A home-appliance brand has its robot vacuums built under contract. It needs the left drive wheel module: the unit that carries one wheel, drives it, measures its travel and swings on the chassis so that the wheel follows the floor. It is also sold as a spare, so it must change as one unit, with one plug and no soldering. The brand will take 300,000 left modules a year and orders right ones separately.

The module runs about an hour a day on hard floors and carpet, in dust and hair, at 5 to 40 °C. Door sills call for short bursts of torque. A jammed wheel must not overheat the motor, even if the vacuum's own cut-off fails.

The chassis is fixed. With the module level at mid-stroke:
- It swings on a greased 4 mm h9 steel pin, through 22° between the chassis stops.
- A spring pulls toward the wheel with 25 N, at a point 39.5 mm above the pin and 10 mm toward the wheel.
- A wheel-drop switch is worked 44 mm above the pin and 10 mm toward the wheel.
- A five-way socket of 1.5 mm pitch gives 12 V through a reversing bridge limited to 1 A, and 3.3 V for sensing.

| Target | Value |
|---|---|
| Size without free cable | at most 130 × 85 mm, and 60 mm along the wheel axis |
| Mass | at most 200 g |
| Wheel torque | 0.26 N m running, 0.75 N m peak |
| Unloaded wheel speed | 490°/s, giving at least 0.25 m/s |
| Running power | 4 W |
| Load at the tread | 16 N upward, 16 N sideways |
| Wheel travel | at least 25 mm |
| Distance per count | at most 0.6 mm |
| Driving life | 1,000 h |
| Price, delivered | US$5 |

The designer's answer:

**1. The worst case is a skid, not the weight**

The floor pushes up with 16 N. A sideways skid adds 16 N at the tread, which tips the wheel on its axle. The third case is a jam at 0.75 N m. The spring gives 25 N × 39.5 mm = 0.99 N m about the pin, or about 13 N at a wheel 75 mm away.

**2. Let the gearbox be the swinging arm**

Travel sets the arm's length. With 22° of swing, 25 mm needs 25 / (2 sin 11°) = 66 mm from pin to axle. Putting the pin on the motor's axis, 56 mm from the axle, would give only 21 mm. I put it beyond the motor, 75 mm from the axle, for 28.7 mm.

A separate arm with a gearbox bolted to it would add a piece and a joint. Instead, one ABS housing carries the gear case, motor cup, pivot tube, spring hook and switch finger.

**3. Put the motor beside the wheel**

A motor on the far side of the gearbox would stack 38 mm of gearbox and wheel on 30 mm of motor, board and shaft end: 68 mm against a limit of 60. Beside the wheel, on the same face of the gearbox, the whole is 50.4 mm deep.

I choose a brushed 12 V can motor, 33 mm across and 22.5 mm long, giving 6.1 mN m and 5,000 rpm unloaded. A brushless motor would last longer, but its drive electronics do not suit a US$5 module.

**4. Four meshes, with the last one reaching into the wheel**

5,000 rpm down to 82 rpm is 61:1. A worm does that in one step, but at about 40% efficiency it needs 0.26 / (61.3 × 0.4) = 10.6 mN m. Spur gears at about 70% give 6.1 × 61.3 × 0.7 = 0.26 N m.

Three spur stages would need about 12:47 each. At module 0.8 the last pinion would then reach 23.6 + 5.8 = 29.4 mm from the axle, outside the wheel's 28.2 mm bore radius. Four stages fit:

| Mesh | Teeth | Module | Wheel face |
|---|---|---|---|
| 1 | 12:37 | 0.5 | 2.4 mm |
| 2 | 12:40 | 0.6 | 2.8 mm |
| 3 | 13:31 | 0.7 | 4.2 mm |
| 4 | 12:30 | 0.8 | 7.2 mm |

The levels step toward the wheel, so the output gear sits in a well that enters the hollow wheel. That well, the rim and the tyre lead to a 70 mm wheel, which gives 0.30 m/s unloaded.

A 12-tooth pinion is undercut unless it is shifted out by about 0.3 module, so pinions are shifted out and wheels in by that amount. At 0.75 N m the last mesh carries 0.75 / 0.012 = 62.5 N. With a form factor of about 0.3, the pinion's root sees 62.5 / (7.2 × 0.8 × 0.3) = 36 MPa.

The motor pinion is brass. The next gears are PA6, acetal, PA6 and acetal, all unfilled, so no mesh pairs like with like.

**5. Spread the axle's bushes across the case**

Two bushes side by side in the housing would sit about 4 mm apart, and the skid's 560 N mm would load each with 140 N. I put one in the housing and one in the cover, 21.5 mm between centres. The tread's middle is only 2.7 mm outboard of the outer bush, which then carries 44 N in a skid. A jam at the same moment adds up to 47 N from the gear and, at right angles to the skid's load, 24 N from the tread. Together that is at most 97 / (4 × 3.4) = 7.1 MPa at a slow 17 mm/s, within the 14 MPa or so that sintered bronze can take. Ball bearings would cost more for no gain here.

The axle is hardened 420 stainless steel. Skid and jam together bend it by about 670 N mm at the outer end of the gear's knurled land, where it is 3.96 mm thick: 670 / 6.1 mm³ = 110 MPa, plus 750 / 12.2 mm³ = 61 MPa of shear from the torque. Combined and doubled for the notch, that is 306 MPa; the hardened steel yields above 1,000.

Because one bush is in the cover, the cover must be located closely. The tips of two screw posts do this with 0.05 mm of play, one in a round socket and one in a slot.

**6. Fix the wheel without a screw**

A brass insert is moulded into the ABS wheel. A smooth pilot on the axle squares it, then a hard knurl cuts its own keyways in the brass. I estimate that the smallest knurl holds 1.3 N m, still to be tested. The price is that a wheel once pulled off is not refitted. The insert's own outside has only a round groove; to turn the ABS wheel it needs a knurl too, not in the model yet.

**7. Keep hair and dirt outside**

A skirt on the housing enters the rim by 2.4 mm with about 0.9 mm of radial gap. It is a labyrinth without the drag of a rubbing seal. A mudguard 1.4 mm outside the lugs shields the motor.

**8. Count on the fast shaft**

A coded disc on the wheel would need 367 counts a turn. A 14-pole magnet on the motor's rear shaft gives 7 pulses a turn and 429 at the wheel, or 220 / 429 = 0.51 mm each. One Hall latch reads it. A second channel would show direction, but the vacuum already knows which way it drives.

The same board carries a resettable fuse that holds 0.5 A and trips at 1 A, both about a quarter lower on a warm motor.

**9. A plain pivot, and wires that leave beside it**

The pivot is an unlined 4.1 mm bore with a straight 6 mm land at each end. A liner would add a piece and a pressing. A skid puts 16 × 81 / 11 = 118 N on each land, and the spring's offset pull adds up to 25 × 21 / 11 = 48 N on the nearer one: at most 166 / (4 × 6) = 6.9 MPa.

The wires run in a channel on the motor cup and leave about 14 mm from the pin, so the full swing moves them only about 5 mm. A loop takes that up.

**Making it at 300,000 a year**

- Housing and cover: injection-moulded ABS. Nominal walls are 1.5 mm, with 0.6° of draft on most of the housing and 1.5° on the cover's outside.
- Wheel: ABS moulded round the insert. The TPE tyre is moulded over the rim, which has a ring and cross keys to hold it.
- Compound gears: moulded, with three gates on each web.
- Output gear: moulded over the axle's knurl.
- Axle: cold headed from 4.2 mm wire, knurled, hardened and ground.
- Pinion: turned and hobbed. Insert: turned.
- Encoder board: 1.2 mm FR4, etched, with its parts placed and reflowed.
- Bought: motor, magnet, bushes, dowel pins, screws, header and harness.

**Assembly and service**

1. Press the three gear pins and the outer bush into the housing.
2. Press the pinion onto the motor, solder on the board, press on the magnet.
3. Slide the motor into its cup and drive its two screws from the gear side.
4. Fit the axle with its gear, then the third, second and first gears, with 0.8 g of grease in all.
5. Lay the wires in their channel, close the cover with its bush, and drive five screws.
6. Press on the wheel, backing up the axle through a hole in the cover.

In service the module is changed whole: plug, spring and pin.

**Check against the brief**

- Size: met, 114 × 75 × 50.4 mm.
- Mass: met by estimate, 175 g, of which the motor is 70 g. To be weighed.
- Running torque: not shown. 0.26 N m needs the full 70% from the train; measure it, and take a stronger, more efficient motor if it falls short, to stay within 4 W.
- Peak torque: not shown. It needs 0.75 / (61.3 × 0.7) = 17.5 mN m, or at most 17.5 / 6.1 × 0.33 = 0.95 A, which a warm fuse passes only briefly. Damp nylon has little to spare at 36 MPa, so the last mesh needs a wider face or the third gear a stronger grade. The wheel's insert needs its outer knurl too.
- Speed: 0.25 m/s is met, as 0.30 m/s leaves room for the train's drag. The 490°/s is not shown, as it leaves that drag out; measure it, and order a slightly faster motor if it falls short.
- Power: not shown either, as 12 V × 0.33 A = 4 W also rests on the 70%.
- Tread loads: met by calculation for axle and bushes. Wear of the ABS pivot is to be tested, with a liner as the remedy.
- Travel: met, 28.7 mm.
- Distance per count: met, 0.51 mm. Direction is unknown if the vacuum is pushed; the brand must say whether that matters.
- Jammed wheel: not shown. A cold fuse trips only at about the bridge's own limit. A warm one holds about 0.37 A against 0.33 A running. The motor needs a thermal cut-out as well, which the model lacks.
- Life: to be tested, in dust and hair at 5 to 40 °C. Brushes and unsealed bushes are the doubts: the motor's maker must state brush life, and the cover's press hole needs a cap.
- Pin, spring, switch and plug: met, with a 4.1 mm bore, hook and finger 39.5 and 44 mm above it, and a five-way 1.5 mm plug. Play at the h9 pin lets the axle rock about 0.44 to 0.57 mm each way.
- Price: not costed; every piece must be quoted before release. The brushed motor, plain bushes, unlined pivot and single sensor serve it.

design.py (build123d, millimetres) builds the pieces and their assembly, and ends with product, the parts list, where each made piece names the folder of its shop programs. Its other words: bodies: what moves as one, the first standing still; joins: how the copies of a body hold; joints: a tree, each at 0 in the pose drawn; holds_by: the pair that keeps a setting, or hand, or load; couples: gears, screws, belts and cables; cables: drawn only; order: each copy with the way it comes from, and how far; show: about six seconds of the product at work; stands: false if it is held, hung or bolted down; mounted: what a wall, door or bench holds; hosted: borne by the machine named in part_of; part_of: the larger machine; in_place: wound, tied or threaded where it sits; yearly: how many are made in a year; spec: the ratings, loads, sizes and flows of such a product; drives: what moves each axis; tolerances: datums, sizes and fits that matter, by piece. Part 1 of 2:

FILE: design.py
"""Left drive wheel module of a robot vacuum: a swinging gearbox arm with motor, encoder and lugged wheel.

Pieces of the arm share one frame: the axle is the Z axis, X runs toward the motor, Y toward the fender,
and Z from the crown of the cover (0) toward the wheel.
"""
from functools import cache
from math import acos, atan2, cos, degrees, dist, hypot, pi, radians, sin, tan

from build123d import *


def polar(r, angle, centre=(0, 0)):
    return (centre[0] + r * cos(radians(angle)), centre[1] + r * sin(radians(angle)))


def bearing(a, b):
    return degrees(atan2(b[1] - a[1], b[0] - a[0]))


# ---------------------------------------------------------------- axes and gear train
AXLE = (0, 0)
MOTOR = (55.3, 10.3)
PIVOT = (75, -4.9)
ARM_LEAN, AXLE_HEIGHT = -38, 64.5
SWING = 22  # 29 mm of wheel travel between the host's stops

# module, pinion teeth, wheel teeth, and the levels between which the wheel lies; 61.3 to 1 in all
STAGES = [(0.5, 12, 37, 5.6, 8), (0.6, 12, 40, 8.6, 11.4), (0.7, 13, 31, 12, 16.2), (0.8, 12, 30, 16.8, 24)]
SHIFT, TOOTH_THINNING, PRESSURE_ANGLE, ROOT_RADIUS = 0.3, 0.07, 20, 0.38  # pinions are shifted out, wheels in; the root's radius is in modules
CENTRES = [m * (small + large) / 2 for m, small, large, *_ in STAGES]
GEAR_1 = polar(CENTRES[0], 175.5, MOTOR)
GEAR_2 = polar(CENTRES[1], 194.5, GEAR_1)
SPAN = dist(AXLE, GEAR_2)
GEAR_3 = polar(CENTRES[3], bearing(AXLE, GEAR_2) + degrees(acos((CENTRES[3] ** 2 + SPAN**2 - CENTRES[2] ** 2) / (2 * CENTRES[3] * SPAN))))
SHAFTS = [MOTOR, GEAR_1, GEAR_2, GEAR_3, AXLE]
# compound gears: place, pin diameter, pin length, level of the pin's tip
IDLERS = [(GEAR_1, 2, 18, 1), (GEAR_2, 2, 18, 1.4), (GEAR_3, 2.5, 24, 5)]
PIN_PRESS, PIN_GRIP, PIN_PLAY, SOCKET_PLAY, END_PLAY, HUB_D, SEAT_D, OVERHANG = 0.02, 4, 0.15, 0.1, 0.2, 4.8, 4.4, 0.2  # a pinion overhangs its wheel
PIN_SEAT_BAND = (-0.045, 0.02)  # the widest seat still grips the thinnest pin
GEAR_WEBS, GEAR_RIM = (1.4, 1.6, 1.6, 1.8), 4.3  # the rim reaches so many modules inside the pitch circle
GATES, GATE_PAD_D, GATE_SUNK = 3, 1.8, 0.5  # pin gates in a ring on the web; their pips stay under the wheel's face, clear of all that runs
PINION_TOP, PINION_LENGTH = STAGES[0][3] - OVERHANG, 4.6
GREASE = "PAO grease with PTFE, NLGI 2, safe for ABS, acetal and nylon"  # 0.8 g in all, on every mesh, pin and thrust face

# ---------------------------------------------------------------- gearbox
DRAFT, BOSS_DRAFT, COVER_DRAFT, WALL = 0.6, 1, 1.5, 1.5
SEAM = 18.5
FLOOR = SEAM + WALL
WAIST, TIER = (39.6, -8.4), (47.6, 10.1)
OUTLINE = [(AXLE, 16), (WAIST, -3), (TIER, 17), ((11.5, 11), 15.6)]  # centres and radii at the seam
STEP_R, STEP_TOP, STEP_FACET = 18.7, 12.5, (71, 35)
CROWN = [(-18, 3.4), (-4, 0.8), (10, 0), (36, 0), (41, 0.4), (46, 1.4), (66, 7.4)]  # X, Z of the cover's face
ROUND_PAD, D_PAD, RING_PAD = (5.5, -0.4), (4.9, 3.2), (2.35, -0.25)  # radius, level
SIGHT_HOLE = 4.4  # the press's anvil backs up the axle through it
LIP, LIP_HEIGHT, LIP_PLAY, LIP_LEAD = 1, 1.2, 0.2, 8  # keeps the grease in, and leaves locating to the spigots
# cover screws: place and level of the seat
COVER_SCREWS = [((49.1, -1), 5.8), ((36, 21.8), 3.6), ((16.5, -5.1), 8.6), ((-1.2, 18), 8.6)]
BULGE = (COVER_SCREWS[3][0], 4.3)
SCREW_D, SCREW_LENGTH, PILOT_D, CLEAR_D, COUNTERBORE_D, BOSS_D, BOSS_FLOOR, POST_D = 2.3, 8, 1.8, 2.6, 5, 7, 1.3, 4.7
# the tips of two posts locate the cover: the one beside the axle in a round socket, the one at the motor end in a slot
SPIGOT_LENGTH, SPIGOT_PLAY, SPIGOT_EDGE, LEAD_IN = 1.4, 0.05, 0.15, 0.3
SPIGOT_SLOTS = {COVER_SCREWS[3][0]: 0, COVER_SCREWS[0][0]: 0.4}  # by how much each socket is longer than wide
BRIGHT_SCREW, BRIGHT_SEAT, BRIGHT_D, BRIGHT_LENGTH = polar(13.25, -64, MOTOR), 13.5, 2, 6
MOTOR_SCREWS = [polar(8, a, MOTOR) for a in (90, 270)]
BRACE_THICK, BRACE_END, BRACE_REACH = 1.2, 9, (13.1, 15)

# ---------------------------------------------------------------- housing
DISC_R, SKIRT, SKIRT_END = 27.4, 1.2, 23.8
WELL, WELL_FLOOR = [(AXLE, 13.3), (GEAR_3, 6.8)], STAGES[3][4] + 1  # sunk into the hollow wheel
CUP_R, CUP_BORE_R, CUP_RIM, CUP_GAP, CUP_GAP_FLOOR = STEP_R, 16.7, 43.5, 52, 35
RELIEF_R = CUP_R - 0.15  # where the cup's wall is drawn the other way, over the pivot lug and the cable channel
GUARD_R, GUARD_END, GUARD_FROM, GUARD_TO = 36.4, 36.5, -8.5, 60
GUARD_TIP, KNEE, GUARD_HEEL = (18.8, 34.7), (21, 34.5), (30.2, 26.6)
TAB_R, TAB_THICK, TAB_END, TAB_FROM, TAB_TO, TAB_ROUND = 36.8, 2, 35, 115.5, 148.5, 0.45
FENDER_FLOOR, FENDER_UNDER, UPPER_TOP, LOWER_TOP, PEAK_TOP, KNEE_TOP = 15.5, 17, 11, 13.5, 8.5, 14
RAIL_END, PEAK, RAIL_ROOT, LOWER_ROOT = (-19.8, 33.5), (-27.4, 27.5), (-2, 18.4), (-7, 10.8)
RAIL, RIB, FENDER_RIB, COVER_GAP = 1.3, 1.1, 1.3, 0.15  # the fender's ribs are thickened to fill
UPPER_RIBS, LOWER_RIBS = [-19.7, -14.4, -9.3, -4.9, -0.2, 4.6, 9.1, 13.4], [-24.2, -19.4, -14.4, -10.1]
PIVOT_D, PIVOT_TOP, PIVOT_END, LUG_ROOT = 8.4, 23, 41, 5.6
# The bore runs on the host's greased 4 mm h9 pin, by a straight land at each end; only the short waist between them has draft
PIVOT_BORE, PIVOT_LAND, PIVOT_MOUTH = 4.1, 6, (0.7, 0.5)
ARM_ANGLE, ARM_REACH, ARM_TOP, ARM_END = 68, 26.2, 17.3, 28.5
HOOK_BOSS = polar(ARM_REACH, ARM_ANGLE, MOTOR)
HOOK_D, HOOK_TOP, HOOK_UNDER, HOOK_ANGLE, HOOK_LENGTH, HOOK_WIDTH = 4.7, 14.5, 16.5, 34, 5.2, 3
FINGER_ANGLE, FINGER_REACH, FINGER_KNEE, FINGER_END, FINGER_THICK = 71.5, 30.6, 32, 37.5, 1.7
CHANNEL_R, CHANNEL_FROM, CHANNEL_TO, CHANNEL_FLOOR, CLIP_WALL, CLIP_END = 22.3, 19, 31, 23.5, 1.15, 22.5
LID_FROM, LID_TO, LID_R, LID_TOP = 14, 44, 22.6, 15

# ---------------------------------------------------------------- wheel and axle
WHEEL_R, TREAD_R, RIM_R, RIM_BORE_R = 35, 32.8, 30.6, 28.2
WHEEL_GAP = 1.4  # from the back of the gearbox to rim and tyre; the axle's float takes 0.2 of it
TYRE_FROM, TYRE_WIDTH, LUGS, LUG_TOP, LUG_FOOT, LUG_PHASE, LUG_BEVEL, RIM_SEAM = FLOOR + WHEEL_GAP, 16, 20, 4.2, 6.4, 14.5, 0.7, 0.4
TYRE_MID, WHEEL_FACE = TYRE_FROM + TYRE_WIDTH / 2, TYRE_FROM + TYRE_WIDTH
KEY_HEIGHT, KEY_WIDTH, WEB, WHEEL_RIBS, WHEEL_HUB_D = 0.9, 2, 1.8, 10, 11.6
INSERT_D, INSERT_BORE, INSERT_LENGTH, INSERT_EDGE, INSERT_MOUTH = 7.7, 3.8, 6.4, 0.2, 0.6
INSERT_TO = WHEEL_FACE + INSERT_EDGE
INSERT_FROM = INSERT_TO - INSERT_LENGTH
INSERT_GROOVE = (0.5, 0.4, INSERT_TO - 2.2)  # radius, depth and level of the round groove that anchors it
BUSH_BORE, BUSH_D, BUSH_LENGTH, BUSH_PROUD, BUSH_PRESS, BUSH_BOSS_D, BUSH_FLOOR = 4, 7, 4, 0.3, 0.06, 10.2, 1  # stock sintered bushes, each pressed down onto a shoulder
BUSH_SEAT_BAND = (-0.025, 0.06)  # the widest seat still grips the smallest bush
INNER_BUSH, OUTER_BUSH = 7.2, WELL_FLOOR - BUSH_PROUD  # the faces between which the output gear's hub floats
OUTPUT_HUB_D, OUTPUT_HUB_TOP, OUTPUT_HUB_END = 7.6, INNER_BUSH + END_PLAY, OUTER_BUSH - END_PLAY
WIRE_STOCK_D, JOURNAL_D, AXLE_FROM, AXLE_TO, AXLE_CHAMFER, AXLE_STEP = 4.2, BUSH_BORE - 0.04, 2.6, INSERT_TO, 0.3, 0.3  # the press stops with axle and insert flush
GEAR_LAND = (11, 23)  # keeps the wire's size and is knurled; the output gear is moulded over it
# The wheel's seat passes through the bush. Its smooth pilot squares the insert; behind it the crests of a hard straight knurl cut their own
# keyways in the brass, and their roots stay clear of the bore, so that the ring is not stretched as by a plain press fit
KNURL_D, PILOT_SEAT_D, PILOT_LENGTH = INSERT_BORE + 0.1, INSERT_BORE - 0.01, 2
KNURL_BAND = (-0.02, 0.06)  # over the crests: the smallest still keys the wheel, the largest passes the bush
KNURL_BLANK_D = INSERT_BORE + 0.04  # the knurl's pitch diameter: rolling raises the crests over it and sinks the roots under it

# ---------------------------------------------------------------- motor, encoder and harness
CAN_D, CAN_LENGTH, NOSE_D, SHAFT_D, SHAFT_END = 33, 22.5, 10, 2, 50  # 520 can
BOARD_LEVEL = FLOOR + CAN_LENGTH
SHAFT_KNURL = (2.08, 3.5)  # diameter over the crests and length of the straight knurl that the motor is ordered with; it bites into the pinion's reamed bore
BOARD_R, BOARD_THICK, BOARD_HOLE, TONGUE_ANGLE, TONGUE_WIDTH, TONGUE_REACH, TAG_R, TAG_SLOT = 14.8, 1.2, 8.4, 25, 14, 20.4, 11.6, (1, 2.8)
MAGNET_D, MAGNET_FROM, MAGNET_THICK, MAGNET_HUB = 17.5, 45.8, 2.2, (6.2, 1)
HEADER_AT, HEADER_PITCH, HEADER_SIZE, WAYS = 18.2, 2.54, (5, 14.6, 2.6), 5
WIRE_D, BUNDLE_R, TWIST, TAPE_D, CHANNEL_TAPE_D, PLUG_PITCH = 1.1, 1, 980, 4, 3.5, 1.5
WIRES = ["white", "yellow", "green", "red", "black"]  # ground, sensor supply, pulses, motor plus, motor minus
CABLE_LEVEL, SHORT_TAPE_SPAN, TAPE_SPAN, LOOP_SPAN = 27, (0.14, 0.335), (0.405, 0.615), (0.74, 0.86)  # spans as shares of the bundle's length
PLUG_AT, PLUG_ANGLE = (111.7, 22.4), 89


# ---------------------------------------------------------------- sketches and features used more than once
def belt(circles, grow=0.0):
    """The outline stretched anticlockwise round (centre, radius) pairs; a negative radius is a hollow."""
    circles = [(c, r + grow) for c, r in circles]
    pairs = list(zip(circles, circles[1:] + circles[:1]))
    normals = [bearing(a, b) - degrees(acos((ra - rb) / dist(a, b))) for (a, ra), (b, rb) in pairs]
    with BuildSketch() as plan:
        with BuildLine():
            for k, ((a, ra), (b, rb)) in enumerate(pairs):
                if ra:
                    TangentArc(polar(ra, normals[k - 1], a), polar(ra, normals[k], a), tangent=polar(1, normals[k - 1] + 90))
                Line(polar(ra, normals[k], a), polar(rb, normals[k], b))
        make_face()
    return plan.sketch


def discs(*circles):
    with BuildSketch() as plan:
        for centre, r in circles:
            with Locations(centre):
                Circle(r)
    return plan.sketch


def sector(r0, r1, a0, a1, centre=AXLE):
    with BuildSketch() as plan:
        with BuildLine():
            inner, outer = (CenterArc(centre, r, a0, a1 - a0) for r in (r0, r1))
            Line(inner @ 0, outer @ 0)
            Line(inner @ 1, outer @ 1)
        make_face()
    return plan.sketch


def strip(points, width):
    """A wall of even width along straight lines."""
    ways = [bearing(a, b) for a, b in zip(points, points[1:])]
    turns = [(a, (b - a + 180) % 360 - 180) for a, b in zip(ways[:1] + ways, ways + ways[-1:])]
    sides = [[polar(side * width / 2 / cos(radians(turn / 2)), way + turn / 2 + 90, p) for p, (way, turn) in zip(points, turns)] for side in (-1, 1)]
    return polygon(*sides[0], *sides[1][::-1])


def polygon(*points):
    with BuildSketch() as plan:
        Polygon(*points, align=None)
    return plan.sketch


def prism(plan, z0, z1, draft=0.0):
    """The plan, true at level z0, carried to z1; it narrows on the way by the draft angle."""
    way = 1 if z1 > z0 else -1
    solids = [Solid.extrude(face.moved(Pos(0, 0, z0)), (0, 0, z1 - z0)) for face in plan.faces()]
    if draft:
        neutral = Plane((0, 0, z0), z_dir=(0, 0, way))
        solids = [s.draft([f for f in s.faces() if abs(f.normal_at().Z) < 0.5], neutral, draft) for s in solids]
    return Part(solids)


def turned(profile, centre=AXLE):
    """A round body from its (radius, level) corners."""
    with BuildPart() as body:
        with BuildSketch(Plane.XZ):
            Polygon(*profile, align=None)
        revolve(axis=Axis.Z)
    return body.part.moved(Pos(*centre))


def post(centre, d, z0, z1, draft=0.0):
    r1 = d / 2 - abs(z1 - z0) * tan(radians(draft))
    return turned([(0, z0), (d / 2, z0), (r1, z1), (0, z1)], centre)


def across(profile):
    """An (X, Z) profile carried right across the module."""
    with BuildPart() as body:
        with BuildSketch(Plane.XZ):
            Polygon(*profile, align=None)
        extrude(amount=60, both=True)
    return body.part


def tooth_plan(module, teeth, shift):
    """Involute teeth with the rounded roots that the standard rack leaves, one of them centred on +X."""
    alpha, step = radians(PRESSURE_ANGLE), 360 / teeth
    pitch, corner = module * teeth / 2, module * ROOT_RADIUS
    base, tip, root = pitch * cos(alpha), pitch + module * (1 + shift), pitch - module * (1.25 - shift)
    thick = module * (pi / 2 + 2 * shift * tan(alpha)) - TOOTH_THINNING
    half = lambda r: degrees(thick / 2 / pitch + tan(alpha) - alpha - tan(acos(base / r)) + acos(base / r))
    sunk = pitch - root - corner
    land = (pi * module - thick) / 2 - sunk * tan(alpha) - corner / cos(alpha)
    blend = []
    for slope in ((pi / 2 - alpha) * f for f in (0, 0.3, 0.55, 0.75, 0.9, 1)):
        x, y = sunk * tan(slope) + corner * sin(slope), root + corner * (1 - cos(slope))
        blend.append((hypot(x, y), step / 2 - degrees(atan2(x, y) - (sunk * tan(slope) - land) / pitch)))
    start = blend[-1][0]
    flank = [blend[-1], *((r, half(r)) for r in (start + (tip - start) * f for f in (0.05, 0.2, 0.4, 0.7, 1)))]
    edges = []
    for a in (step * k for k in range(teeth)):
        edges += [Edge.make_spline([Vector(polar(r, a + side * angle)) for r, angle in curve]) for side in (-1, 1) for curve in (blend, flank)]
        edges.append(Edge.make_three_point_arc(*(polar(tip, a + side * half(tip)) for side in (-1, 0, 1))))
        edges.append(Edge.make_three_point_arc(*(polar(root, a + angle) for angle in (blend[0][1], step / 2, step - blend[0][1]))))
    return Face(Wire(edges))


def gearbox_plan(grow=0.0):
    """The cover's outline at the seam."""
    with BuildSketch() as plan:
        add(belt(OUTLINE, grow))
        add(discs((MOTOR, STEP_R + grow), (BULGE[0], BULGE[1] + grow)))
    return plan.sketch


def under_crown(depth):
    """All that lies nearer the outside than depth below the cover's curved face."""
    p = [(x, z + depth) for x, z in CROWN]
    with BuildPart() as body:
        with BuildSketch(Plane.XZ):
            with BuildLine():
                ThreePointArc(*p[:3])
                Line(p[2], p[3])
                ThreePointArc(*p[3:6])
                Polyline(p[5], p[6], (p[6][0], -5), (p[0][0], -5), p[0])
            make_face()
        extrude(amount=60, both=True)
    return body.part


def facet(depth):
    x, angle = STEP_FACET
    return across([(x - 5, STEP_TOP + depth - 5 * tan(radians(angle))), (x + 5, STEP_TOP + depth + 5 * tan(radians(angle))), (x + 5, 0), (x - 5, 0)])


def bush_seat(face, way):
    """The room for a bush whose thrust face lies at that level: lead-in, press seat, shoulder, and the hole behind it."""
    r, hole, mouth, floor = (BUSH_D - BUSH_PRESS) / 2, SIGHT_HOLE, face + way * BUSH_PROUD, face + way * BUSH_LENGTH
    return turned([(0, mouth), (r + LEAD_IN, mouth), (r, mouth + way * 0.4), (r, floor), (hole / 2, floor), (hole / 2 + 0.1, floor + way * 4), (0, floor + way * 4)])


# ---------------------------------------------------------------- cover
def cover_tier():
    with BuildPart() as tier:
        add(prism(belt(OUTLINE), SEAM, -1, COVER_DRAFT))
        add(under_crown(0), mode=Mode.SUBTRACT)
        top = [e for f in tier.faces() if f.normal_at().Z < -0.8 for e in f.edges()]
        fillet([e for e in top if sum(e.is_same(other) for other in top) == 1], 0.5)
    return tier.part


def cover_step():
    with BuildPart() as step:
        add(post(MOTOR, 2 * STEP_R, SEAM, STEP_TOP, COVER_DRAFT))
        add(facet(0), mode=Mode.SUBTRACT)
        side = step.faces().filter_by(GeomType.CONE)[0]
        fillet([e for e in side.edges() if e.geom_type != GeomType.LINE and e.center().Z < SEAM - 1 and e.length > 8], 0.4)
    return step.part


def spigot_socket(centre, level):
    """The room for a post's tip, with its lead-in; a slot lies along the line to the other post."""
    width, end = POST_D + SPIGOT_PLAY, level + SPIGOT_LENGTH
    with BuildSketch() as plan:
        with Locations(centre):
            if SPIGOT_SLOTS[centre]:
                SlotOverall(width + SPIGOT_SLOTS[centre], width, rotation=bearing(*SPIGOT_SLOTS))
            else:
                Circle(width / 2)
    return prism(plan.sketch, level, end) + prism(plan.sketch, end - LEAD_IN, end, -45)


def cover_room():
    with BuildPart() as room:
        add(prism(belt(OUTLINE, -WALL), SEAM, -1, COVER_DRAFT))
        add(under_crown(WALL), mode=Mode.SUBTRACT)
        add(post(MOTOR, 2 * (STEP_R - WALL), SEAM, STEP_TOP + WALL, COVER_DRAFT) - facet(WALL + 0.2))
        add(post(GEAR_1, 2 * ROUND_PAD[0] - 2, 4, ROUND_PAD[1] + WALL, 15))
        add(post(MOTOR, 2 * D_PAD[0] - 0.6, 7.5, D_PAD[1] + WALL, 15))
    return room.part


@cache
def make_cover():
    with BuildPart() as cover:
        add(cover_tier())
        add(cover_step())
        add(post(BULGE[0], 2 * BULGE[1], SEAM, -1, COVER_DRAFT) - under_crown(0))
        for centre, (r, level) in ((GEAR_1, ROUND_PAD), (MOTOR, D_PAD), (GEAR_2, RING_PAD)):
            add(turned([(0, level), (r - 0.2, level), (r, level + 0.2), (r + 0.8, level + 3.2), (0, level + 3.2)], centre))
        add(cover_room(), mode=Mode.SUBTRACT)

        # lid over the cable channel
        with BuildSketch() as lid:
            add(sector(STEP_R - 0.8, LID_R, LID_FROM, LID_TO, MOTOR))
            fillet([v for v in lid.vertices() if dist((v.X, v.Y), MOTOR) > STEP_R], 1.2)
        add(prism(lid.sketch, LID_TOP, LID_TOP + RAIL))

        # screw bosses, each tied to the nearest wall
        add(post(BULGE[0], 2 * (BULGE[1] - WALL + 0.2), SEAM, COVER_SCREWS[3][1] + BOSS_FLOOR, COVER_DRAFT), mode=Mode.SUBTRACT)
        for (centre, seat), tie in zip(COVER_SCREWS, ((-82, 4.8), (90, 4.2), (-74, 5.4), None)):
            end = seat + BOSS_FLOOR + SPIGOT_LENGTH * (centre in SPIGOT_SLOTS)
            boss = post(centre, BOSS_D, end, -1, -BOSS_DRAFT)
            if tie:
                boss += prism(strip([centre, polar(tie[1], tie[0], centre)], 4), end, -1, -BOSS_DRAFT)
            add(boss - under_crown(WALL / 2))
            if centre in SPIGOT_SLOTS:
                add(spigot_socket(centre, seat + BOSS_FLOOR), mode=Mode.SUBTRACT)
            add(post(centre, COUNTERBORE_D, seat, -1, -1), mode=Mode.SUBTRACT)
            add(post(centre, CLEAR_D, seat, seat + BOSS_FLOOR), mode=Mode.SUBTRACT)
        add(post(BRIGHT_SCREW, BOSS_D - 0.4, BRIGHT_SEAT + BOSS_FLOOR, STEP_TOP + 0.5))
        add(post(BRIGHT_SCREW, BOSS_D, STEP_TOP + 0.6, 4, -BOSS_DRAFT) & prism(belt(OUTLINE, -0.6), SEAM, -1, COVER_DRAFT) - under_crown(WALL / 2))
        add(post(BRIGHT_SCREW, COUNTERBORE_D - 0.4, BRIGHT_SEAT, 0, -1), mode=Mode.SUBTRACT)
        add(post(BRIGHT_SCREW, BRIGHT_D + 0.4, BRIGHT_SEAT, SEAM), mode=Mode.SUBTRACT)

        # brace for the last pin's socket, along its load, from a screw boss to the wall
        load = bearing(GEAR_3, COVER_SCREWS[2][0])
        add(prism(strip([polar(BRACE_REACH[0], load, GEAR_3), polar(-BRACE_REACH[1], load, GEAR_3)], BRACE_THICK), WALL / 2, BRACE_END, DRAFT))

        # sockets that carry and trap the pins' tips, cored down to the wall
        for (centre, d, _, tip), (*_, hub_top, _) in zip(IDLERS, STAGES):
            end = hub_top - END_PLAY
            add(post(centre, d + 2.3, end, 0.8, -BOSS_DRAFT))
            r, floor = (d + SOCKET_PLAY) / 2, tip - END_PLAY
            add(turned([(0, floor), (r, floor), (r + 0.05, end - 0.4), (r + 0.4, end), (0, end)], centre), mode=Mode.SUBTRACT)
            if floor > WALL:
                add(post(centre, d - 0.8, floor, WALL, BOSS_DRAFT), mode=Mode.SUBTRACT)

        # seat of the inner bush
        add(post(AXLE, BUSH_BOSS_D, INNER_BUSH - BUSH_PROUD, 1.6, -BOSS_DRAFT))
        add(bush_seat(INNER_BUSH, -1), mode=Mode.SUBTRACT)
    return cover.part


# ---------------------------------------------------------------- housing
def fender_plans():
    """Outlines of the fender's upper and lower bay."""
    with BuildSketch() as upper:
        with BuildLine():
            Polyline(PEAK, RAIL_ROOT, (GUARD_HEEL[0], RAIL_ROOT[1]), GUARD_HEEL)
            RadiusArc(GUARD_HEEL, KNEE, -40)
            Line(KNEE, RAIL_END)
            RadiusArc(RAIL_END, PEAK, -(TAB_R + TAB_THICK))
        make_face()
    corner, joint = polar(TAB_R + TAB_THICK - 0.2, TAB_TO), polar(TAB_R + TAB_THICK - 0.2, 133.9)
    with BuildSketch() as lower:
        with BuildLine():
            Polyline(corner, LOWER_ROOT, (2, 13), (2, 19), (PEAK[0] + 3, PEAK[1] + 1), joint)
            RadiusArc(joint, corner, -(TAB_R + TAB_THICK - 0.2))
        make_face()
    return upper.sketch, lower.sketch


def tab_plan():
    """The stop tab that reaches over the tread, thickest in its middle."""
    with BuildSketch() as plan:
        with BuildLine():
            inner = CenterArc(AXLE, TAB_R, TAB_FROM, TAB_TO - TAB_FROM)
            outer = ThreePointArc(polar(TAB_R + WALL, TAB_FROM), polar(TAB_R + TAB_THICK + 0.8, (TAB_FROM + TAB_TO) / 2), polar(TAB_R + WALL, TAB_TO))
            Line(inner @ 0, outer @ 0)
            Line(inner @ 1, outer @ 1)
        make_face()
    return plan.sketch


def stop_tab():
    with BuildPart() as tab:
        add(prism(tab_plan(), FENDER_UNDER, TAB_END, DRAFT))
        fillet(tab.edges().group_by(Axis.Z)[-1], TAB_ROUND)
    return tab.part


def fender_bay(plan, top, ribs, beside=None):
    """A tray with cross ribs. Its floor clears the tyre, and steps down to the wheel disc."""
    inside = discs((AXLE, DISC_R - SKIRT))
    with BuildSketch() as cells:
        add(plan)
        offset(amount=-RAIL, kind=Kind.INTERSECTION)
        if beside:
            add(beside, mode=Mode.SUBTRACT)
        with Locations(*[(x, 25) for x in ribs]):
            Rectangle(FENDER_RIB, 40, mode=Mode.SUBTRACT)
    deep = Sketch([f for cell in cells.faces() if (shared := cell & inside) for f in shared.faces()])
    with BuildPart() as bay:
        add(prism(plan, FENDER_UNDER, top, DRAFT))
        add(prism(plan & (discs((AXLE, DISC_R - 0.1)) + gearbox_plan(WALL)), FENDER_UNDER, FLOOR))
        add(prism(cells.sketch, FENDER_FLOOR, top, -DRAFT), mode=Mode.SUBTRACT)
        add(prism(deep, FENDER_FLOOR, SEAM, DRAFT), mode=Mode.SUBTRACT)
    return bay.part


def fender():
    upper, lower = fender_plans()
    slope = [(-22.5, PEAK_TOP), (UPPER_RIBS[0] - 0.5, UPPER_TOP), (0, UPPER_TOP), (KNEE[0], KNEE_TOP), (32, KNEE_TOP), (32, 0), (-22.5, 0)]
    with BuildPart() as part:
        add(fender_bay(upper, PEAK_TOP, UPPER_RIBS))
        add(across(slope), mode=Mode.SUBTRACT)
        add(fender_bay(lower, LOWER_TOP, LOWER_RIBS, upper.moved(Pos(0, RAIL / 2))))
        add(stop_tab())
        add(prism(tab_plan(), FENDER_UNDER, FENDER_FLOOR + 0.3))
    return part.part


def guard_plan():
    """The mudguard between wheel and motor, with the corner that meets the fender."""
    with BuildSketch() as plan:
        with BuildLine():
            inner = CenterArc(AXLE, GUARD_R, GUARD_FROM, GUARD_TO - GUARD_FROM)
            outer = CenterArc(AXLE, GUARD_R + WALL, GUARD_FROM, 42 - GUARD_FROM)
            Polyline(inner @ 1, (GUARD_TIP[0], GUARD_TIP[1] - 0.3), (KNEE[0], KNEE[1] - 0.1))
            RadiusArc((KNEE[0], KNEE[1] - 0.1), (GUARD_HEEL[0] - 0.1, GUARD_HEEL[1]), 40)
            Line((GUARD_HEEL[0] - 0.1, GUARD_HEEL[1]), outer @ 1)
            Line(inner @ 0, outer @ 0)
        make_face()
    return plan.sketch


def lug_plan():
    way = bearing(MOTOR, PIVOT)
    root = polar(CUP_BORE_R + 0.6, way, MOTOR)
    return belt([(polar(LUG_ROOT, way - 90, root), 0), (PIVOT, PIVOT_D / 2 - 0.1), (polar(LUG_ROOT, way + 90, root), 0)])


def arm_plan():
    return belt([(polar(CUP_R - 1, 54, MOTOR), 0), (HOOK_BOSS, HOOK_D / 2 - 0.2), (polar(CUP_R - 1, 87, MOTOR), 0)])


def pockets(plan, *walls):
    with BuildSketch() as cells:
        add(plan)
        offset(amount=-RAIL, kind=Kind.INTERSECTION)
        for wall in walls:
            add(wall, mode=Mode.SUBTRACT)
    return Sketch([f for f in cells.faces() if f.area > 1.5])


def hook_plan(start):
    with BuildSketch() as plan:
        add(strip([polar(start, HOOK_ANGLE, HOOK_BOSS), polar(HOOK_LENGTH, HOOK_ANGLE, HOOK_BOSS)], HOOK_WIDTH))
        fillet([v for v in plan.vertices() if dist((v.X, v.Y), HOOK_BOSS) > HOOK_LENGTH], 0.7)
    return plan.sketch


def finger_slope():
    return [(ARM_REACH + 1.2, SEAM), (FINGER_REACH, FINGER_KNEE)]


def radial(profile, angle, thick):
    """A blade that stands radially on the motor cup, from its (radius, level) corners."""
    with BuildPart() as blade:
        with BuildSketch(Plane((*MOTOR, 0), x_dir=(*polar(1, angle), 0), z_dir=(*polar(1, angle - 90), 0))):
            Polygon(*profile, align=None)
        extrude(amount=thick / 2, both=True)
    return blade.part


def clip_plan():
    """The channel's outer wall, with a curl at its mouth and a sprung lead-in at its end."""
    r = CHANNEL_R + CLIP_WALL / 2
    line = [(r + 1.2, 41.5), (r + 1.8, 36.5), (r, 32), *((r, a) for a in range(26, 7, -6)), (r, 3), (r - 2, 0), (r - 1.8, -2.5), (r, -6)]
    return strip([polar(*p, MOTOR) for p in line], CLIP_WALL)


def channel_plan():
    return sector(RELIEF_R - 0.05, CHANNEL_R - 0.1, CHANNEL_FROM - 1, CHANNEL_TO + 1, MOTOR)


@cache
def make_housing():
    with BuildPart() as housing:
        # fender, mudguard and webs, cleared for the cover
        add(fender())
        add(prism(guard_plan(), FENDER_UNDER, GUARD_END, DRAFT))
        add(prism(strip([(28, 25.8), (48.5, 26.1)], WALL + 0.2), SEAM, GUARD_END - 0.2, DRAFT))
        add(prism(strip([(36.6, -4.6), (47.5, -6)], WALL), SEAM, GUARD_END - 0.2, DRAFT))
        add(prism(sector(GUARD_R + 0.6, GUARD_R + 4, 0.5, 20.5), SEAM, GUARD_END - 0.2, DRAFT))

        # ribbed arm with the spring hook and the finger for the wheel-drop switch
        add(prism(arm_plan(), ARM_TOP, ARM_END, DRAFT))
        add(post(HOOK_BOSS, HOOK_D, SEAM, HOOK_TOP, DRAFT))
        add(post(HOOK_BOSS, HOOK_D, SEAM, ARM_END, DRAFT))
        add(prism(hook_plan(0), HOOK_TOP, HOOK_UNDER))
        add(prism(hook_plan(HOOK_LENGTH - RIB), HOOK_UNDER, HOOK_UNDER + 1))
        blade = prism(strip([polar(CUP_R - 1, FINGER_ANGLE, MOTOR), polar(FINGER_REACH, FINGER_ANGLE, MOTOR)], FINGER_THICK), SEAM, FINGER_END, DRAFT)
        add(blade - radial([*finger_slope(), (FINGER_REACH + 2, FINGER_KNEE), (FINGER_REACH + 2, SEAM)], FINGER_ANGLE, 4))
        cells = pockets(arm_plan(), discs((MOTOR, CUP_R + 0.05), (HOOK_BOSS, HOOK_D / 2)), strip([MOTOR, HOOK_BOSS], RIB - 0.1), sector(20.2, 21.2, 40, 100, MOTOR))
        add(prism(gearbox_plan(COVER_GAP), SEAM, 5, -DRAFT), mode=Mode.SUBTRACT)

        # floor, wheel disc and motor cup
        add(prism(gearbox_plan(), SEAM, FLOOR))
        add(turned([(0, SEAM), (DISC_R, SEAM), (DISC_R - 0.1, SKIRT_END), (DISC_R - SKIRT, SKIRT_END), (DISC_R - SKIRT - 0.1, FLOOR), (0, FLOOR)]))
        add(post(MOTOR, 2 * CUP_R, FLOOR, CUP_RIM, DRAFT))
        add(prism(cells, ARM_TOP - 0.1, ARM_END - 3, DRAFT), mode=Mode.SUBTRACT)
        add(post(HOOK_BOSS, 2, HOOK_TOP, HOOK_TOP + 7, DRAFT), mode=Mode.SUBTRACT)
        add(post(polar(3.3, HOOK_ANGLE, HOOK_BOSS), 1.1, HOOK_TOP, HOOK_UNDER), mode=Mode.SUBTRACT)

        # pivot tube on three webs
        middle = (PIVOT_TOP + PIVOT_END) / 2
        add(prism(lug_plan(), PIVOT_TOP + 0.4, PIVOT_END - 0.4, DRAFT))
        add(post(PIVOT, PIVOT_D, PIVOT_TOP, PIVOT_END, DRAFT))
        add(prism(lug_plan() - discs((MOTOR, RELIEF_R)), PIVOT_TOP + 0.4, SEAM, -DRAFT) - post(PIVOT, PIVOT_D, PIVOT_TOP, PIVOT_END), mode=Mode.SUBTRACT)
        cells = pockets(lug_plan(), discs((MOTOR, RELIEF_R + 0.1), (PIVOT, PIVOT_D / 2 - 0.1)), strip([MOTOR, PIVOT], RIB - 0.1))
        add(prism(cells, PIVOT_TOP, middle - WALL / 2, DRAFT), mode=Mode.SUBTRACT)
        add(prism(cells, PIVOT_END, middle + WALL / 2, DRAFT), mode=Mode.SUBTRACT)
        r, (wide, deep) = PIVOT_BORE / 2, PIVOT_MOUTH
        waist = r - (middle - PIVOT_TOP - deep - PIVOT_LAND) * tan(radians(DRAFT))
        half = [(0, 0), (r + wide, 0), (r, deep), (r, deep + PIVOT_LAND)]
        add(turned([*((x, PIVOT_TOP + z) for x, z in half), (waist, middle), *((x, PIVOT_END - z) for x, z in half[::-1])], PIVOT), mode=Mode.SUBTRACT)

        # cable channel and the fin beside its mouth
        add(prism(sector(CUP_R - 1, CHANNEL_R + CLIP_WALL + 0.1, CHANNEL_FROM, CHANNEL_TO, MOTOR), SEAM, CHANNEL_FLOOR + RAIL, DRAFT))
        add(prism(clip_plan(), SEAM, CLIP_END, DRAFT))
        add(prism(channel_plan(), SEAM, CHANNEL_FLOOR, DRAFT), mode=Mode.SUBTRACT)
        add(prism(strip([polar(*p, MOTOR) for p in ((CUP_R - 0.5, 51.5), (23.7, 48.8), (26.8, 51))], RAIL), SEAM, CLIP_END + 1.5, DRAFT))

        # the cup's bore, its gap for the board's tongue, and the motor's holes
        add(post(MOTOR, 2 * CUP_BORE_R, FLOOR, CUP_RIM + 1, -DRAFT), mode=Mode.SUBTRACT)
        add(prism(sector(CUP_BORE_R - 1, CUP_R + 1, TONGUE_ANGLE - CUP_GAP / 2, TONGUE_ANGLE + CUP_GAP / 2, MOTOR), CUP_GAP_FLOOR, CUP_RIM + 1, -1), mode=Mode.SUBTRACT)
        add(post(MOTOR, NOSE_D + 0.1, SEAM, FLOOR), mode=Mode.SUBTRACT)
        for centre in MOTOR_SCREWS:
            add(post(centre, 2.8, SEAM, FLOOR), mode=Mode.SUBTRACT)

        # lip inside the cover's rim
        rim = [belt(OUTLINE, -inset) + discs((MOTOR, STEP_R - inset)) for inset in (WALL + LIP_PLAY, WALL + LIP_PLAY + LIP)]
        add(prism(rim[0] - rim[1] - discs((BULGE[0], POST_D / 2 + 1.4)), SEAM, SEAM - LIP_HEIGHT, LIP_LEAD))

        # well for the output gear, with the seat of the outer bush
        add(prism(belt(WELL, WALL), FLOOR, WELL_FLOOR + WALL, DRAFT))
        add(prism(belt(WELL), SEAM, WELL_FLOOR, DRAFT), mode=Mode.SUBTRACT)
        add(post(AXLE, BUSH_BOSS_D, WELL_FLOOR, OUTER_BUSH + BUSH_LENGTH + BUSH_FLOOR, BOSS_DRAFT))
        add(bush_seat(OUTER_BUSH, 1), mode=Mode.SUBTRACT)

        # pin seats, on which the pinions' ends run
        for k, (centre, d, length, tip) in enumerate(IDLERS):
            top, floor, r = pinion_end(k) + END_PLAY, tip + length, (d - PIN_PRESS) / 2
            add(post(centre, SEAT_D + d - 2, FLOOR if floor < FLOOR else floor + 1, top, BOSS_DRAFT))
            add(turned([(0, top), (r + LEAD_IN, top), (r, max(top + LEAD_IN, floor - PIN_GRIP)), (r, floor), (0, floor)], centre), mode=Mode.SUBTRACT)

        # screw posts, cored from both ends
        for centre, seat in COVER_SCREWS:
            top, end = seat + BOSS_FLOOR, seat + SCREW_LENGTH + 0.8
            r = POST_D / 2
            add(turned([(0, SEAM), (r + 0.2, SEAM), (r, top + SPIGOT_LENGTH), (r, top + SPIGOT_EDGE), (r - SPIGOT_EDGE, top), (0, top)], centre))
            add(turned([(0, top), (PILOT_D / 2 + 0.3, top), (PILOT_D / 2 + 0.03, top + 0.4), (PILOT_D / 2 - 0.07, end), (1.1, end), (1.25, FLOOR), (0, FLOOR)], centre), mode=Mode.SUBTRACT)
        top, r = BRIGHT_SEAT + BOSS_FLOOR, 0.39 * BRIGHT_D
        add(post(BRIGHT_SCREW, POST_D, SEAM, top, DRAFT))
        add(turned([(0, top), (r + 0.3, top), (r + 0.03, top + 0.3), (r - 0.03, FLOOR), (0, FLOOR)], BRIGHT_SCREW), mode=Mode.SUBTRACT)
    return housing.part


# ---------------------------------------------------------------- wheel
def rim_envelope():
    """The wheel's outside, on which the tyre is moulded: a ring and cross keys hold it."""
    low, high, half = RIM_R - 0.1, RIM_R + KEY_HEIGHT, KEY_WIDTH / 2
    with BuildPart() as rim:
        add(turned([(0, TYRE_FROM), (low, TYRE_FROM), (RIM_R, TYRE_MID - half), (high, TYRE_MID - half), (high, TYRE_MID + half), (RIM_R, TYRE_MID + half), (low, WHEEL_FACE), (0, WHEEL_FACE)]))
        key = strip([(RIM_R - 1, 0), (high - 0.1, 0)], KEY_WIDTH)
        with PolarLocations(0, WHEEL_RIBS):
            add(prism(key, TYRE_MID, TYRE_FROM + 3, 1))
            add(prism(key, TYRE_MID, WHEEL_FACE - 3, 1))
    return rim.part


def rim_seam(level, way):
    return turned([(RIM_R - 0.1 - RIM_SEAM, level), (RIM_R, level + way * (RIM_SEAM + 0.1)), (RIM_R, level)])


def insert_outside():
    r, edge, (groove, depth, level) = INSERT_D / 2, INSERT_EDGE, INSERT_GROOVE
    with BuildPart() as body:
        add(turned([(0, INSERT_FROM), (r - edge, INSERT_FROM), (r, INSERT_FROM + edge), (r, INSERT_TO - edge), (r - edge, INSERT_TO), (0, INSERT_TO)]))
        with Locations((0, 0, level)):
            Torus(r - depth + groove, groove, mode=Mode.SUBTRACT)
    return body.part


@cache
def make_wheel():
    with BuildPart() as wheel:
        add(rim_envelope())
        add(post(AXLE, 2 * RIM_BORE_R, TYRE_FROM, WHEEL_FACE - WEB, DRAFT), mode=Mode.SUBTRACT)
        add(post(AXLE, WHEEL_HUB_D, WHEEL_FACE - WEB, INSERT_FROM + 0.4, 1))
        with PolarLocations(0, WHEEL_RIBS):
            add(prism(strip([(WHEEL_HUB_D / 2 - 1, 0), (RIM_BORE_R + 0.5, 0)], RIB + 0.1), WHEEL_FACE - WEB, INSERT_FROM + 1.2, 1))
        add(insert_outside(), mode=Mode.SUBTRACT)
        # a fine seam sets the rim off from the tyre on each side
        for level, way in ((WHEEL_FACE, -1), (TYRE_FROM, 1)):
            add(rim_seam(level, way), mode=Mode.SUBTRACT)
    return wheel.part


@cache
def make_tyre():
    with BuildSketch() as row:
        Circle(TREAD_R)
        with PolarLocations(0, LUGS):
            Polygon((TREAD_R - 0.5, -LUG_FOOT / 2), (WHEEL_R + 0.2, -LUG_TOP / 2), (WHEEL_R + 0.2, LUG_TOP / 2), (TREAD_R - 0.5, LUG_FOOT / 2), align=None)
        Circle(WHEEL_R, mode=Mode.INTERSECT)
        fillet([v for v in row.vertices() if hypot(v.X, v.Y) > WHEEL_R - 0.01 and abs(v.Y) > 0.01], 0.6)
    with BuildPart() as tyre:
        for turn, side, way in ((0, WHEEL_FACE - RIM_SEAM, -1), (180 / LUGS, TYRE_FROM + RIM_SEAM, 1)):
            add(prism(row.sketch.rotate(Axis.Z, turn), TYRE_MID, side))
            add(turned([(TREAD_R + 0.1, side), (WHEEL_R + 0.1, side + way * LUG_BEVEL), (WHEEL_R + 0.1, side)]), mode=Mode.SUBTRACT)  # the lugs' shoulders
        add(rim_envelope(), mode=Mode.SUBTRACT)
    return tyre.part


@cache
def make_hub_insert():
    r = INSERT_BORE / 2
    with BuildPart() as insert:
        add(insert_outside())
        add(turned([(0, INSERT_FROM), (r + LEAD_IN, INSERT_FROM), (r, INSERT_FROM + LEAD_IN), (r, INSERT_TO - INSERT_MOUTH), (r + INSERT_MOUTH, INSERT_TO), (0, INSERT_TO)]), mode=Mode.SUBTRACT)
    return insert.part


def axle_profile(journal=JOURNAL_D, seat=KNURL_D, pilot=PILOT_SEAT_D):
    """From the cover's end: journal, the gear's land, journal, knurl and pilot, with a cone at each step. Knurls are drawn plain, over their crests."""
    r, land, knurl, tip, c, step = journal / 2, WIRE_STOCK_D / 2, seat / 2, pilot / 2, AXLE_CHAMFER, AXLE_STEP
    (a, b), pilot_from = GEAR_LAND, AXLE_TO - PILOT_LENGTH
    return [(0, AXLE_FROM), (JOURNAL_D / 2 - c, AXLE_FROM), (r, AXLE_FROM + c + r - JOURNAL_D / 2), (r, a - step), (land, a), (land, b), (r, b + step), (r, INSERT_FROM - step), (knurl, INSERT_FROM),
            (knurl, pilot_from - step), (tip, pilot_from), (tip, AXLE_TO - c - tip + PILOT_SEAT_D / 2), (PILOT_SEAT_D / 2 - c, AXLE_TO), (0, AXLE_TO)]


@cache
def make_axle():
    with BuildPart() as axle:
        add(turned(axle_profile()))
    return axle.part


# ---------------------------------------------------------------- gears
def web_levels(k):
    top, bottom = STAGES[k][3:]
    return (top + bottom - GEAR_WEBS[k]) / 2, (top + bottom + GEAR_WEBS[k]) / 2


def rim_radius(k):
    module, _, teeth, *_ = STAGES[k]
    return module * (teeth / 2 - GEAR_RIM)


def gate_places(k, hub_d):
    return [polar((hub_d / 2 + rim_radius(k)) / 2, 360 * i / GATES) for i in range(GATES)]


def dished_wheel(k, hub_diameters, gated):
    """That stage's wheel: a recess in each face leaves a web in the middle. It is gated from the cover's side (0) or the wheel's (1)."""
    module, _, teeth, *faces = STAGES[k]
    rim, web = rim_radius(k), web_levels(k)
    with BuildPart() as wheel:
        add(prism(tooth_plan(module, teeth, -SHIFT), *faces))
        for d, face, floor in zip(hub_diameters, faces, web):
            add(turned([(d / 2, face), (rim, face), (rim - 0.2, floor), (d / 2 + 0.2, floor)]), mode=Mode.SUBTRACT)
        for centre in gate_places(k, hub_diameters[gated]):
            add(post(centre, GATE_PAD_D, sum(web) / 2, faces[gated] + (GATE_SUNK, -GATE_SUNK)[gated], 3))
    return wheel.part


def pinion_end(k):
    return STAGES[k + 1][4] + OVERHANG


def compound_gear(k):
    (*_, top, bottom), (module, teeth, *_) = STAGES[k], STAGES[k + 1]
    end, r = pinion_end(k), (IDLERS[k][1] + PIN_PLAY) / 2
    with BuildPart() as gear:
        add(dished_wheel(k, (HUB_D, module * (teeth + 3.2)), 0))
        add(prism(tooth_plan(module, teeth, SHIFT), bottom, end))
        add(turned([(0, top), (r, top), (r, end - LEAD_IN), (r + LEAD_IN, end), (0, end)]), mode=Mode.SUBTRACT)
    return gear.part


@cache
def make_first_gear():
    return compound_gear(0)


@cache
def make_second_gear():
    return compound_gear(1)


@cache
def make_third_gear():
    return compound_gear(2)


@cache
def make_output_gear():
    top, bottom = STAGES[3][3:]
    with BuildPart() as gear:
        add(dished_wheel(3, (OUTPUT_HUB_D, OUTPUT_HUB_D), 1))
        add(post(AXLE, OUTPUT_HUB_D, top, OUTPUT_HUB_TOP, 1.5))
        add(post(AXLE, OUTPUT_HUB_D, bottom, OUTPUT_HUB_END))
        add(make_axle(), mode=Mode.SUBTRACT)
    return gear.part


@cache
def make_pinion():
    r, end = SHAFT_D / 2, PINION_TOP + PINION_LENGTH
    with BuildPart() as pinion:
        add(prism(tooth_plan(*STAGES[0][:2], SHIFT), PINION_TOP, end))
        add(turned([(0, PINION_TOP), (r, PINION_TOP), (r, end - 0.3), (r + 0.3, end), (0, end)]), mode=Mode.SUBTRACT)
    return pinion.part


# ---------------------------------------------------------------- encoder board
@cache
def make_encoder_board():
    with BuildPart() as board:
        with BuildSketch() as plan:
            Circle(BOARD_R)
            Rectangle(TONGUE_REACH, TONGUE_WIDTH, align=(Align.MIN, Align.CENTER))
            fillet([v for v in plan.vertices() if v.X > 1], 1)
            Circle(BOARD_HOLE / 2, mode=Mode.SUBTRACT)
            with Locations((TAG_R, 0), (-TAG_R, 0)):
                SlotOverall(*TAG_SLOT[::-1], rotation=90, mode=Mode.SUBTRACT)
            with Locations((HEADER_AT, 0)):
                with GridLocations(0, HEADER_PITCH, 1, WAYS):
                    Circle(0.5, mode=Mode.SUBTRACT)
        extrude(amount=BOARD_THICK)
    return board.part


# ---------------------------------------------------------------- bought pieces
MOTOR_HOLES, MOTOR_THREAD, THREAD_DEPTH = [(x - MOTOR[0], y - MOTOR[1]) for x, y in MOTOR_SCREWS], 2.5, 3.4


def make_motor():
    r, bore = CAN_D / 2, SHAFT_D / 2 + 0.02
    with BuildPart() as motor:
        add(turned([(bore, SEAM - 0.3), (NOSE_D / 2 - 0.3, SEAM - 0.3), (NOSE_D / 2, SEAM), (NOSE_D / 2, FLOOR), (r - 0.8, FLOOR), (r, FLOOR + 0.8), (r, BOARD_LEVEL), (4, BOARD_LEVEL),
                    (4, BOARD_LEVEL + 1.5), (bore, BOARD_LEVEL + 1.5), (bore, BOARD_LEVEL - 2), (11.5, BOARD_LEVEL - 2), (11.5, FLOOR + 2.2), (bore, FLOOR + 2.2)]))
        for centre in MOTOR_HOLES:
            add(post(centre, MOTOR_THREAD, FLOOR, FLOOR + THREAD_DEPTH), mode=Mode.SUBTRACT)
        with Locations(Rot(0, 0, TONGUE_ANGLE)):
            with Locations((TAG_R, 0, BOARD_LEVEL), (-TAG_R, 0, BOARD_LEVEL)):
                Box(0.5, 2, 2.6, align=(Align.CENTER, Align.CENTER, Align.MIN))
    return motor.part


def make_motor_rotor():
    r, a, b = SHAFT_D / 2, FLOOR + 2.3, BOARD_LEVEL - 2.1
    (crests, length), end = SHAFT_KNURL, PINION_TOP + PINION_LENGTH
    return turned([(0, PINION_TOP), (r - 0.2, PINION_TOP), (r, PINION_TOP + 0.2), (r, end - length - 0.1), (crests / 2, end - length), (crests / 2, end), (r, end + 0.1),
                   (r, a), (2.5, a), (2.5, a + 2), (11, a + 2), (11, b - 5), (3, b - 5), (3, b), (r, b), (r, SHAFT_END - 0.3), (r - 0.3, SHAFT_END), (0, SHAFT_END)])


def make_magnet_disc():
    r, top, (hub, high) = SHAFT_D / 2 - 0.01, MAGNET_FROM + MAGNET_THICK, MAGNET_HUB
    return turned([(r, MAGNET_FROM), (MAGNET_D / 2, MAGNET_FROM), (MAGNET_D / 2, top - 0.2), (MAGNET_D / 2 - 0.2, top), (hub / 2, top), (hub / 2, top + high), (r, top + high)])


def make_header():
    with BuildPart() as header:
        with BuildSketch():
            RectangleRounded(*HEADER_SIZE[:2], 1.6)
        extrude(amount=HEADER_SIZE[2])
        fillet(header.edges().group_by(Axis.Z)[-1], 1.1)
        with GridLocations(0, HEADER_PITCH, 1, WAYS):
            Cylinder(0.45, BOARD_THICK + 0.3, align=(Align.CENTER, Align.CENTER, Align.MAX))
    return header.part

def make_plug():
    """Keyed crimp housing, five ways; the wires enter at x = 0."""
    low = (Align.MIN, Align.CENTER, Align.CENTER)
    with BuildPart() as plug:
        Box(5, 7.7, 2.8, align=low)
        Box(1.2, 8.1, 3.4, align=low)
        with Locations((0, 0, 1.5)):
            with GridLocations(0, 6.4, 1, 2):  # keys
                Box(4.4, 0.7, 0.6, align=low)
        with GridLocations(0, PLUG_PITCH, 1, WAYS):
            Box(2, 1.2, 1.6, align=low, mode=Mode.SUBTRACT)
            with Locations((3.5, 0, 0)):
                Box(1.5, 0.7, 0.7, align=low, mode=Mode.SUBTRACT)
            with Locations((2.4, 0, 1.3)):
                Box(1.6, 0.8, 0.4, align=low, mode=Mode.SUBTRACT)
    return plug.part


def pan_screw(d, length, head_d, head_h, point):
    """Cross-recessed; the head bears on z = 0 and the shank points to -z."""
    with BuildPart() as screw:
        with BuildSketch(Plane.XZ):
            with BuildLine():
                Polyline((0, head_h), (0, -length), (d / 2 - point[0], -length), (d / 2, point[1] - length), (d / 2, 0), (head_d / 2, 0), (head_d / 2, head_h / 2))
                RadiusArc((head_d / 2, head_h / 2), (head_d / 4, head_h), -head_d / 3)
                Line((head_d / 4, head_h), (0, head_h))
            make_face()
        revolve(axis=Axis.Z)
        for plane in (Plane.XZ, Plane.YZ):
            with BuildSketch(plane):
                Polygon((-0.3 * head_d, head_h), (-0.3, 0.3), (0.3, 0.3), (0.3 * head_d, head_h), align=None)
            extrude(amount=0.28, both=True, mode=Mode.SUBTRACT)
    return screw.part


def make_cover_screw():
    return pan_screw(SCREW_D, SCREW_LENGTH, 4.4, 1.9, (0.9, 1.84))


def make_bright_screw():
    return pan_screw(BRIGHT_D, BRIGHT_LENGTH, 3.8, 1.66, (0.8, 1.6))


def make_motor_screw():
    return pan_screw(MOTOR_THREAD, 4, 5, 2.1, (0.3, 0.3))


def dowel(d, length):
    c = d / 10
    return turned([(0, 0), (d / 2 - c, 0), (d / 2, c), (d / 2, length - c), (d / 2 - c, length), (0, length)])


def make_gear_pin():
    return dowel(*IDLERS[0][1:3])


def make_long_gear_pin():
    return dowel(*IDLERS[2][1:3])


def make_bush():
    """Its thrust face lies on z = 0."""
    bore, r, c = BUSH_BORE / 2, BUSH_D / 2, LEAD_IN
    return turned([(bore, c), (bore + c, 0), (r - c, 0), (r, c), (r, BUSH_LENGTH - c), (r - c, BUSH_LENGTH), (bore + c, BUSH_LENGTH), (bore, BUSH_LENGTH - c)])


# ---------------------------------------------------------------- harness
def round_cup(r, angle, z):
    return Vector(*polar(r, angle, MOTOR), z)


@cache
def harness_line():
    """The middle of the twisted bundle, from under the board through the channel to the plug."""
    r = (STEP_R + CHANNEL_R) / 2
    points = [round_cup(r + 0.3, 33, 33), round_cup(r, 42.5, 27.5), round_cup(r, 39, 22.4), round_cup(r, 26, 20.7), round_cup(r, 13, 22.8), round_cup(r + 1.6, 2, 26.2)]
    points += [Vector(x, y, CABLE_LEVEL) for x, y in ((82, 6.8), (91.5, 1.8), (103, 0), (113, -0.6), (118.6, 2.4), (117.3, 7.4), (113, 11.8), polar(-5, PLUG_ANGLE, PLUG_AT))]
    return Edge.make_spline(points, tangents=[(round_cup(r, 42.5, 26) - round_cup(r, 31, 33)).normalized(), Vector(polar(1, PLUG_ANGLE))], scale=False)


def wire_route(k):
    """Body, point and heading along one wire: out of its terminal, along the bundle, twisted beyond the tape, round the loop that takes up the swing, into the plug."""
    line, steps = harness_line(), 30
    lane = k - (WAYS - 1) / 2
    clock = (-144, -72, 0, 72, 144)[k]
    side = round_cup(1, TONGUE_ANGLE, 0) - round_cup(0, 0, 0)
    points = [Vector(*polar(HEADER_PITCH * lane, TONGUE_ANGLE + 90, polar(HEADER_AT, TONGUE_ANGLE, MOTOR)), BOARD_LEVEL - 0.3)]
    for i in range(steps + 1):
        t = i / steps
        ahead = line % t
        side = (side - ahead * side.dot(ahead)).normalized()
        twist = radians(clock + TWIST * max(t - TAPE_SPAN[1] + 0.03, 0) / (1.03 - TAPE_SPAN[1]))
        points.append(line @ t + (side * cos(twist) + side.cross(ahead) * sin(twist)) * BUNDLE_R)
    points.append(Vector(*polar(PLUG_PITCH * lane, PLUG_ANGLE + 90, polar(1.5, PLUG_ANGLE, PLUG_AT)), CABLE_LEVEL))
    ways = [Vector(0, 0, -1), line % 0, *((b - a).normalized() for a, b in zip(points[1:-2], points[3:-1])), line % 1, line % 1]
    shares = [0, *(i / steps for i in range(steps + 1)), 1]
    return [("arm" if t <= LOOP_SPAN[0] else "host", p, w) for t, p, w in zip(shares, points, ways) if not LOOP_SPAN[0] < t < LOOP_SPAN[1]]


def tape_wrap(d, start, end):
    path = harness_line().trim(start, end)
    with BuildPart() as tape:
        with BuildSketch(Plane(path @ 0, z_dir=path % 0)):
            Circle(d / 2)
            Circle(BUNDLE_R + WIRE_D / 2, mode=Mode.SUBTRACT)
        sweep(path=path)
    return tape.part


def make_tape():
    return tape_wrap(TAPE_D, *TAPE_SPAN)


def make_short_tape():
    """Guards the wires where they lie in the channel and behind its clip."""
    return tape_wrap(CHANNEL_TAPE_D, *SHORT_TAPE_SPAN)


# ---------------------------------------------------------------- places
POSE = Pos(0, FLOOR, AXLE_HEIGHT) * Rot(90, 0, 0) * Rot(0, 0, ARM_LEAN)
ALONG = [0, -1, 0]  # the arm's +Z
BACK = [0, 1, 0]


def at(centre=AXLE, z=0.0, turn=0.0, flip=False):
    return POSE * Pos(*centre, z) * Rot(0, 0, turn) * Rot(180 * flip, 0, 0)


def spot(x, y, z):
    return [round(v, 3) for v in (POSE * Pos(x, y, z)).position]


def way(x, y, z=0.0):
    return [round(v, 4) for v in (POSE * Pos(x, y, z)).position - POSE.position]


def mesh_turns():
    """How far each shaft is turned so that its pinion meshes with the next wheel, from the motor to the axle."""
    turns = [0.0]
    for (_, small, large, *_), driver, driven in reversed(list(zip(STAGES, SHAFTS, SHAFTS[1:]))):
        line = bearing(driven, driver)
        turns.insert(0, (line + 180 + (line - turns[0]) * large / small + 180 / small) % 360)
    return turns


TURNS = mesh_turns()
BOARD_PLACE = at(MOTOR, BOARD_LEVEL, TONGUE_ANGLE)

if __name__ == "__main__":
    bush, cover_screw, motor_screw, gear_pin = make_bush(), make_cover_screw(), make_motor_screw(), make_gear_pin()
    assembly = Compound(children=[
        at() * make_housing(),  # Housing-1
        at() * make_cover(),  # Cover-1
        *[at(centre, seat, 20, flip=True) * cover_screw for centre, seat in COVER_SCREWS],  # Cover screw
        at(BRIGHT_SCREW, BRIGHT_SEAT, flip=True) * make_bright_screw(),  # Bright screw-1
        at(MOTOR) * make_motor(),  # Motor-1
        at(MOTOR) * make_motor_rotor(),  # Motor rotor-1
        *[at(centre, SEAM, flip=True) * motor_screw for centre in MOTOR_SCREWS],  # Motor screw
        at(MOTOR, turn=TURNS[0]) * make_pinion(),  # Pinion-1
        at(GEAR_1, turn=TURNS[1]) * make_first_gear(),  # First gear-1
        at(GEAR_2, turn=TURNS[2]) * make_second_gear(),  # Second gear-1
        at(GEAR_3, turn=TURNS[3]) * make_third_gear(),  # Third gear-1
        at() * make_output_gear(),  # Output gear-1
        *[at(centre, tip) * gear_pin for centre, _, _, tip in IDLERS[:2]],  # Gear pin
        at(GEAR_3, IDLERS[2][3]) * make_long_gear_pin(),  # Long gear pin-1
        at() * make_axle(),  # Axle-1
        at(z=OUTER_BUSH) * bush,  # Bush-1
        at(z=INNER_BUSH, flip=True) * bush,  # Bush-2
        at() * make_hub_insert(),  # Hub insert-1
        at(turn=LUG_PHASE) * make_wheel(),  # Wheel-1
        at(turn=LUG_PHASE) * make_tyre(),  # Tyre-1
        BOARD_PLACE * make_encoder_board(),  # Encoder board-1
        BOARD_PLACE * Pos(HEADER_AT, 0, BOARD_THICK) * make_header(),  # Header-1
        at(MOTOR) * make_magnet_disc(),  # Magnet disc-1
        at() * make_tape(),  # Tape-1
        at() * make_short_tape(),  # Short tape-1
        at(PLUG_AT, CABLE_LEVEL, PLUG_ANGLE) * make_plug(),  # Plug-1
    ])

GREY = "#d3d6d8 plastic"
MOTOR_NAME = f"brushed DC motor 520, 12 V 2.7 W, 5000 rpm, 6.1 mN m, double shaft {SHAFT_D} mm, front end knurled to {SHAFT_KNURL[0]} x {SHAFT_KNURL[1]}, insulating end cap"
TRAIN = ["motor", "first gear", "second gear", "third gear", "wheel"]
TOOTHED = ["Pinion-1", "First gear-1", "Second gear-1", "Third gear-1", "Output gear-1"]
COVER_SCREW_COPIES = [f"Cover screw-{k + 1}" for k in range(len(COVER_SCREWS))]

product = {
    "name": "Robot vacuum drive wheel module, left",
    "yearly": 300000,
    "part_of": "robot vacuum",
    "stands": False,
    "mounted": ["Plug-1"],
    "pieces": {
        "Housing": {"folder": "housing", "material": "ABS", "finish": GREY},
        "Cover": {"folder": "cover", "material": "ABS", "finish": GREY},
        "Wheel": {"folder": "wheel", "material": "ABS", "finish": "#1c1e21 plastic"},
        "Tyre": {"folder": "tyre", "material": "TPE", "finish": "black rubber"},
        "Hub insert": {"folder": "hub_insert", "material": "brass C360", "finish": "brass"},
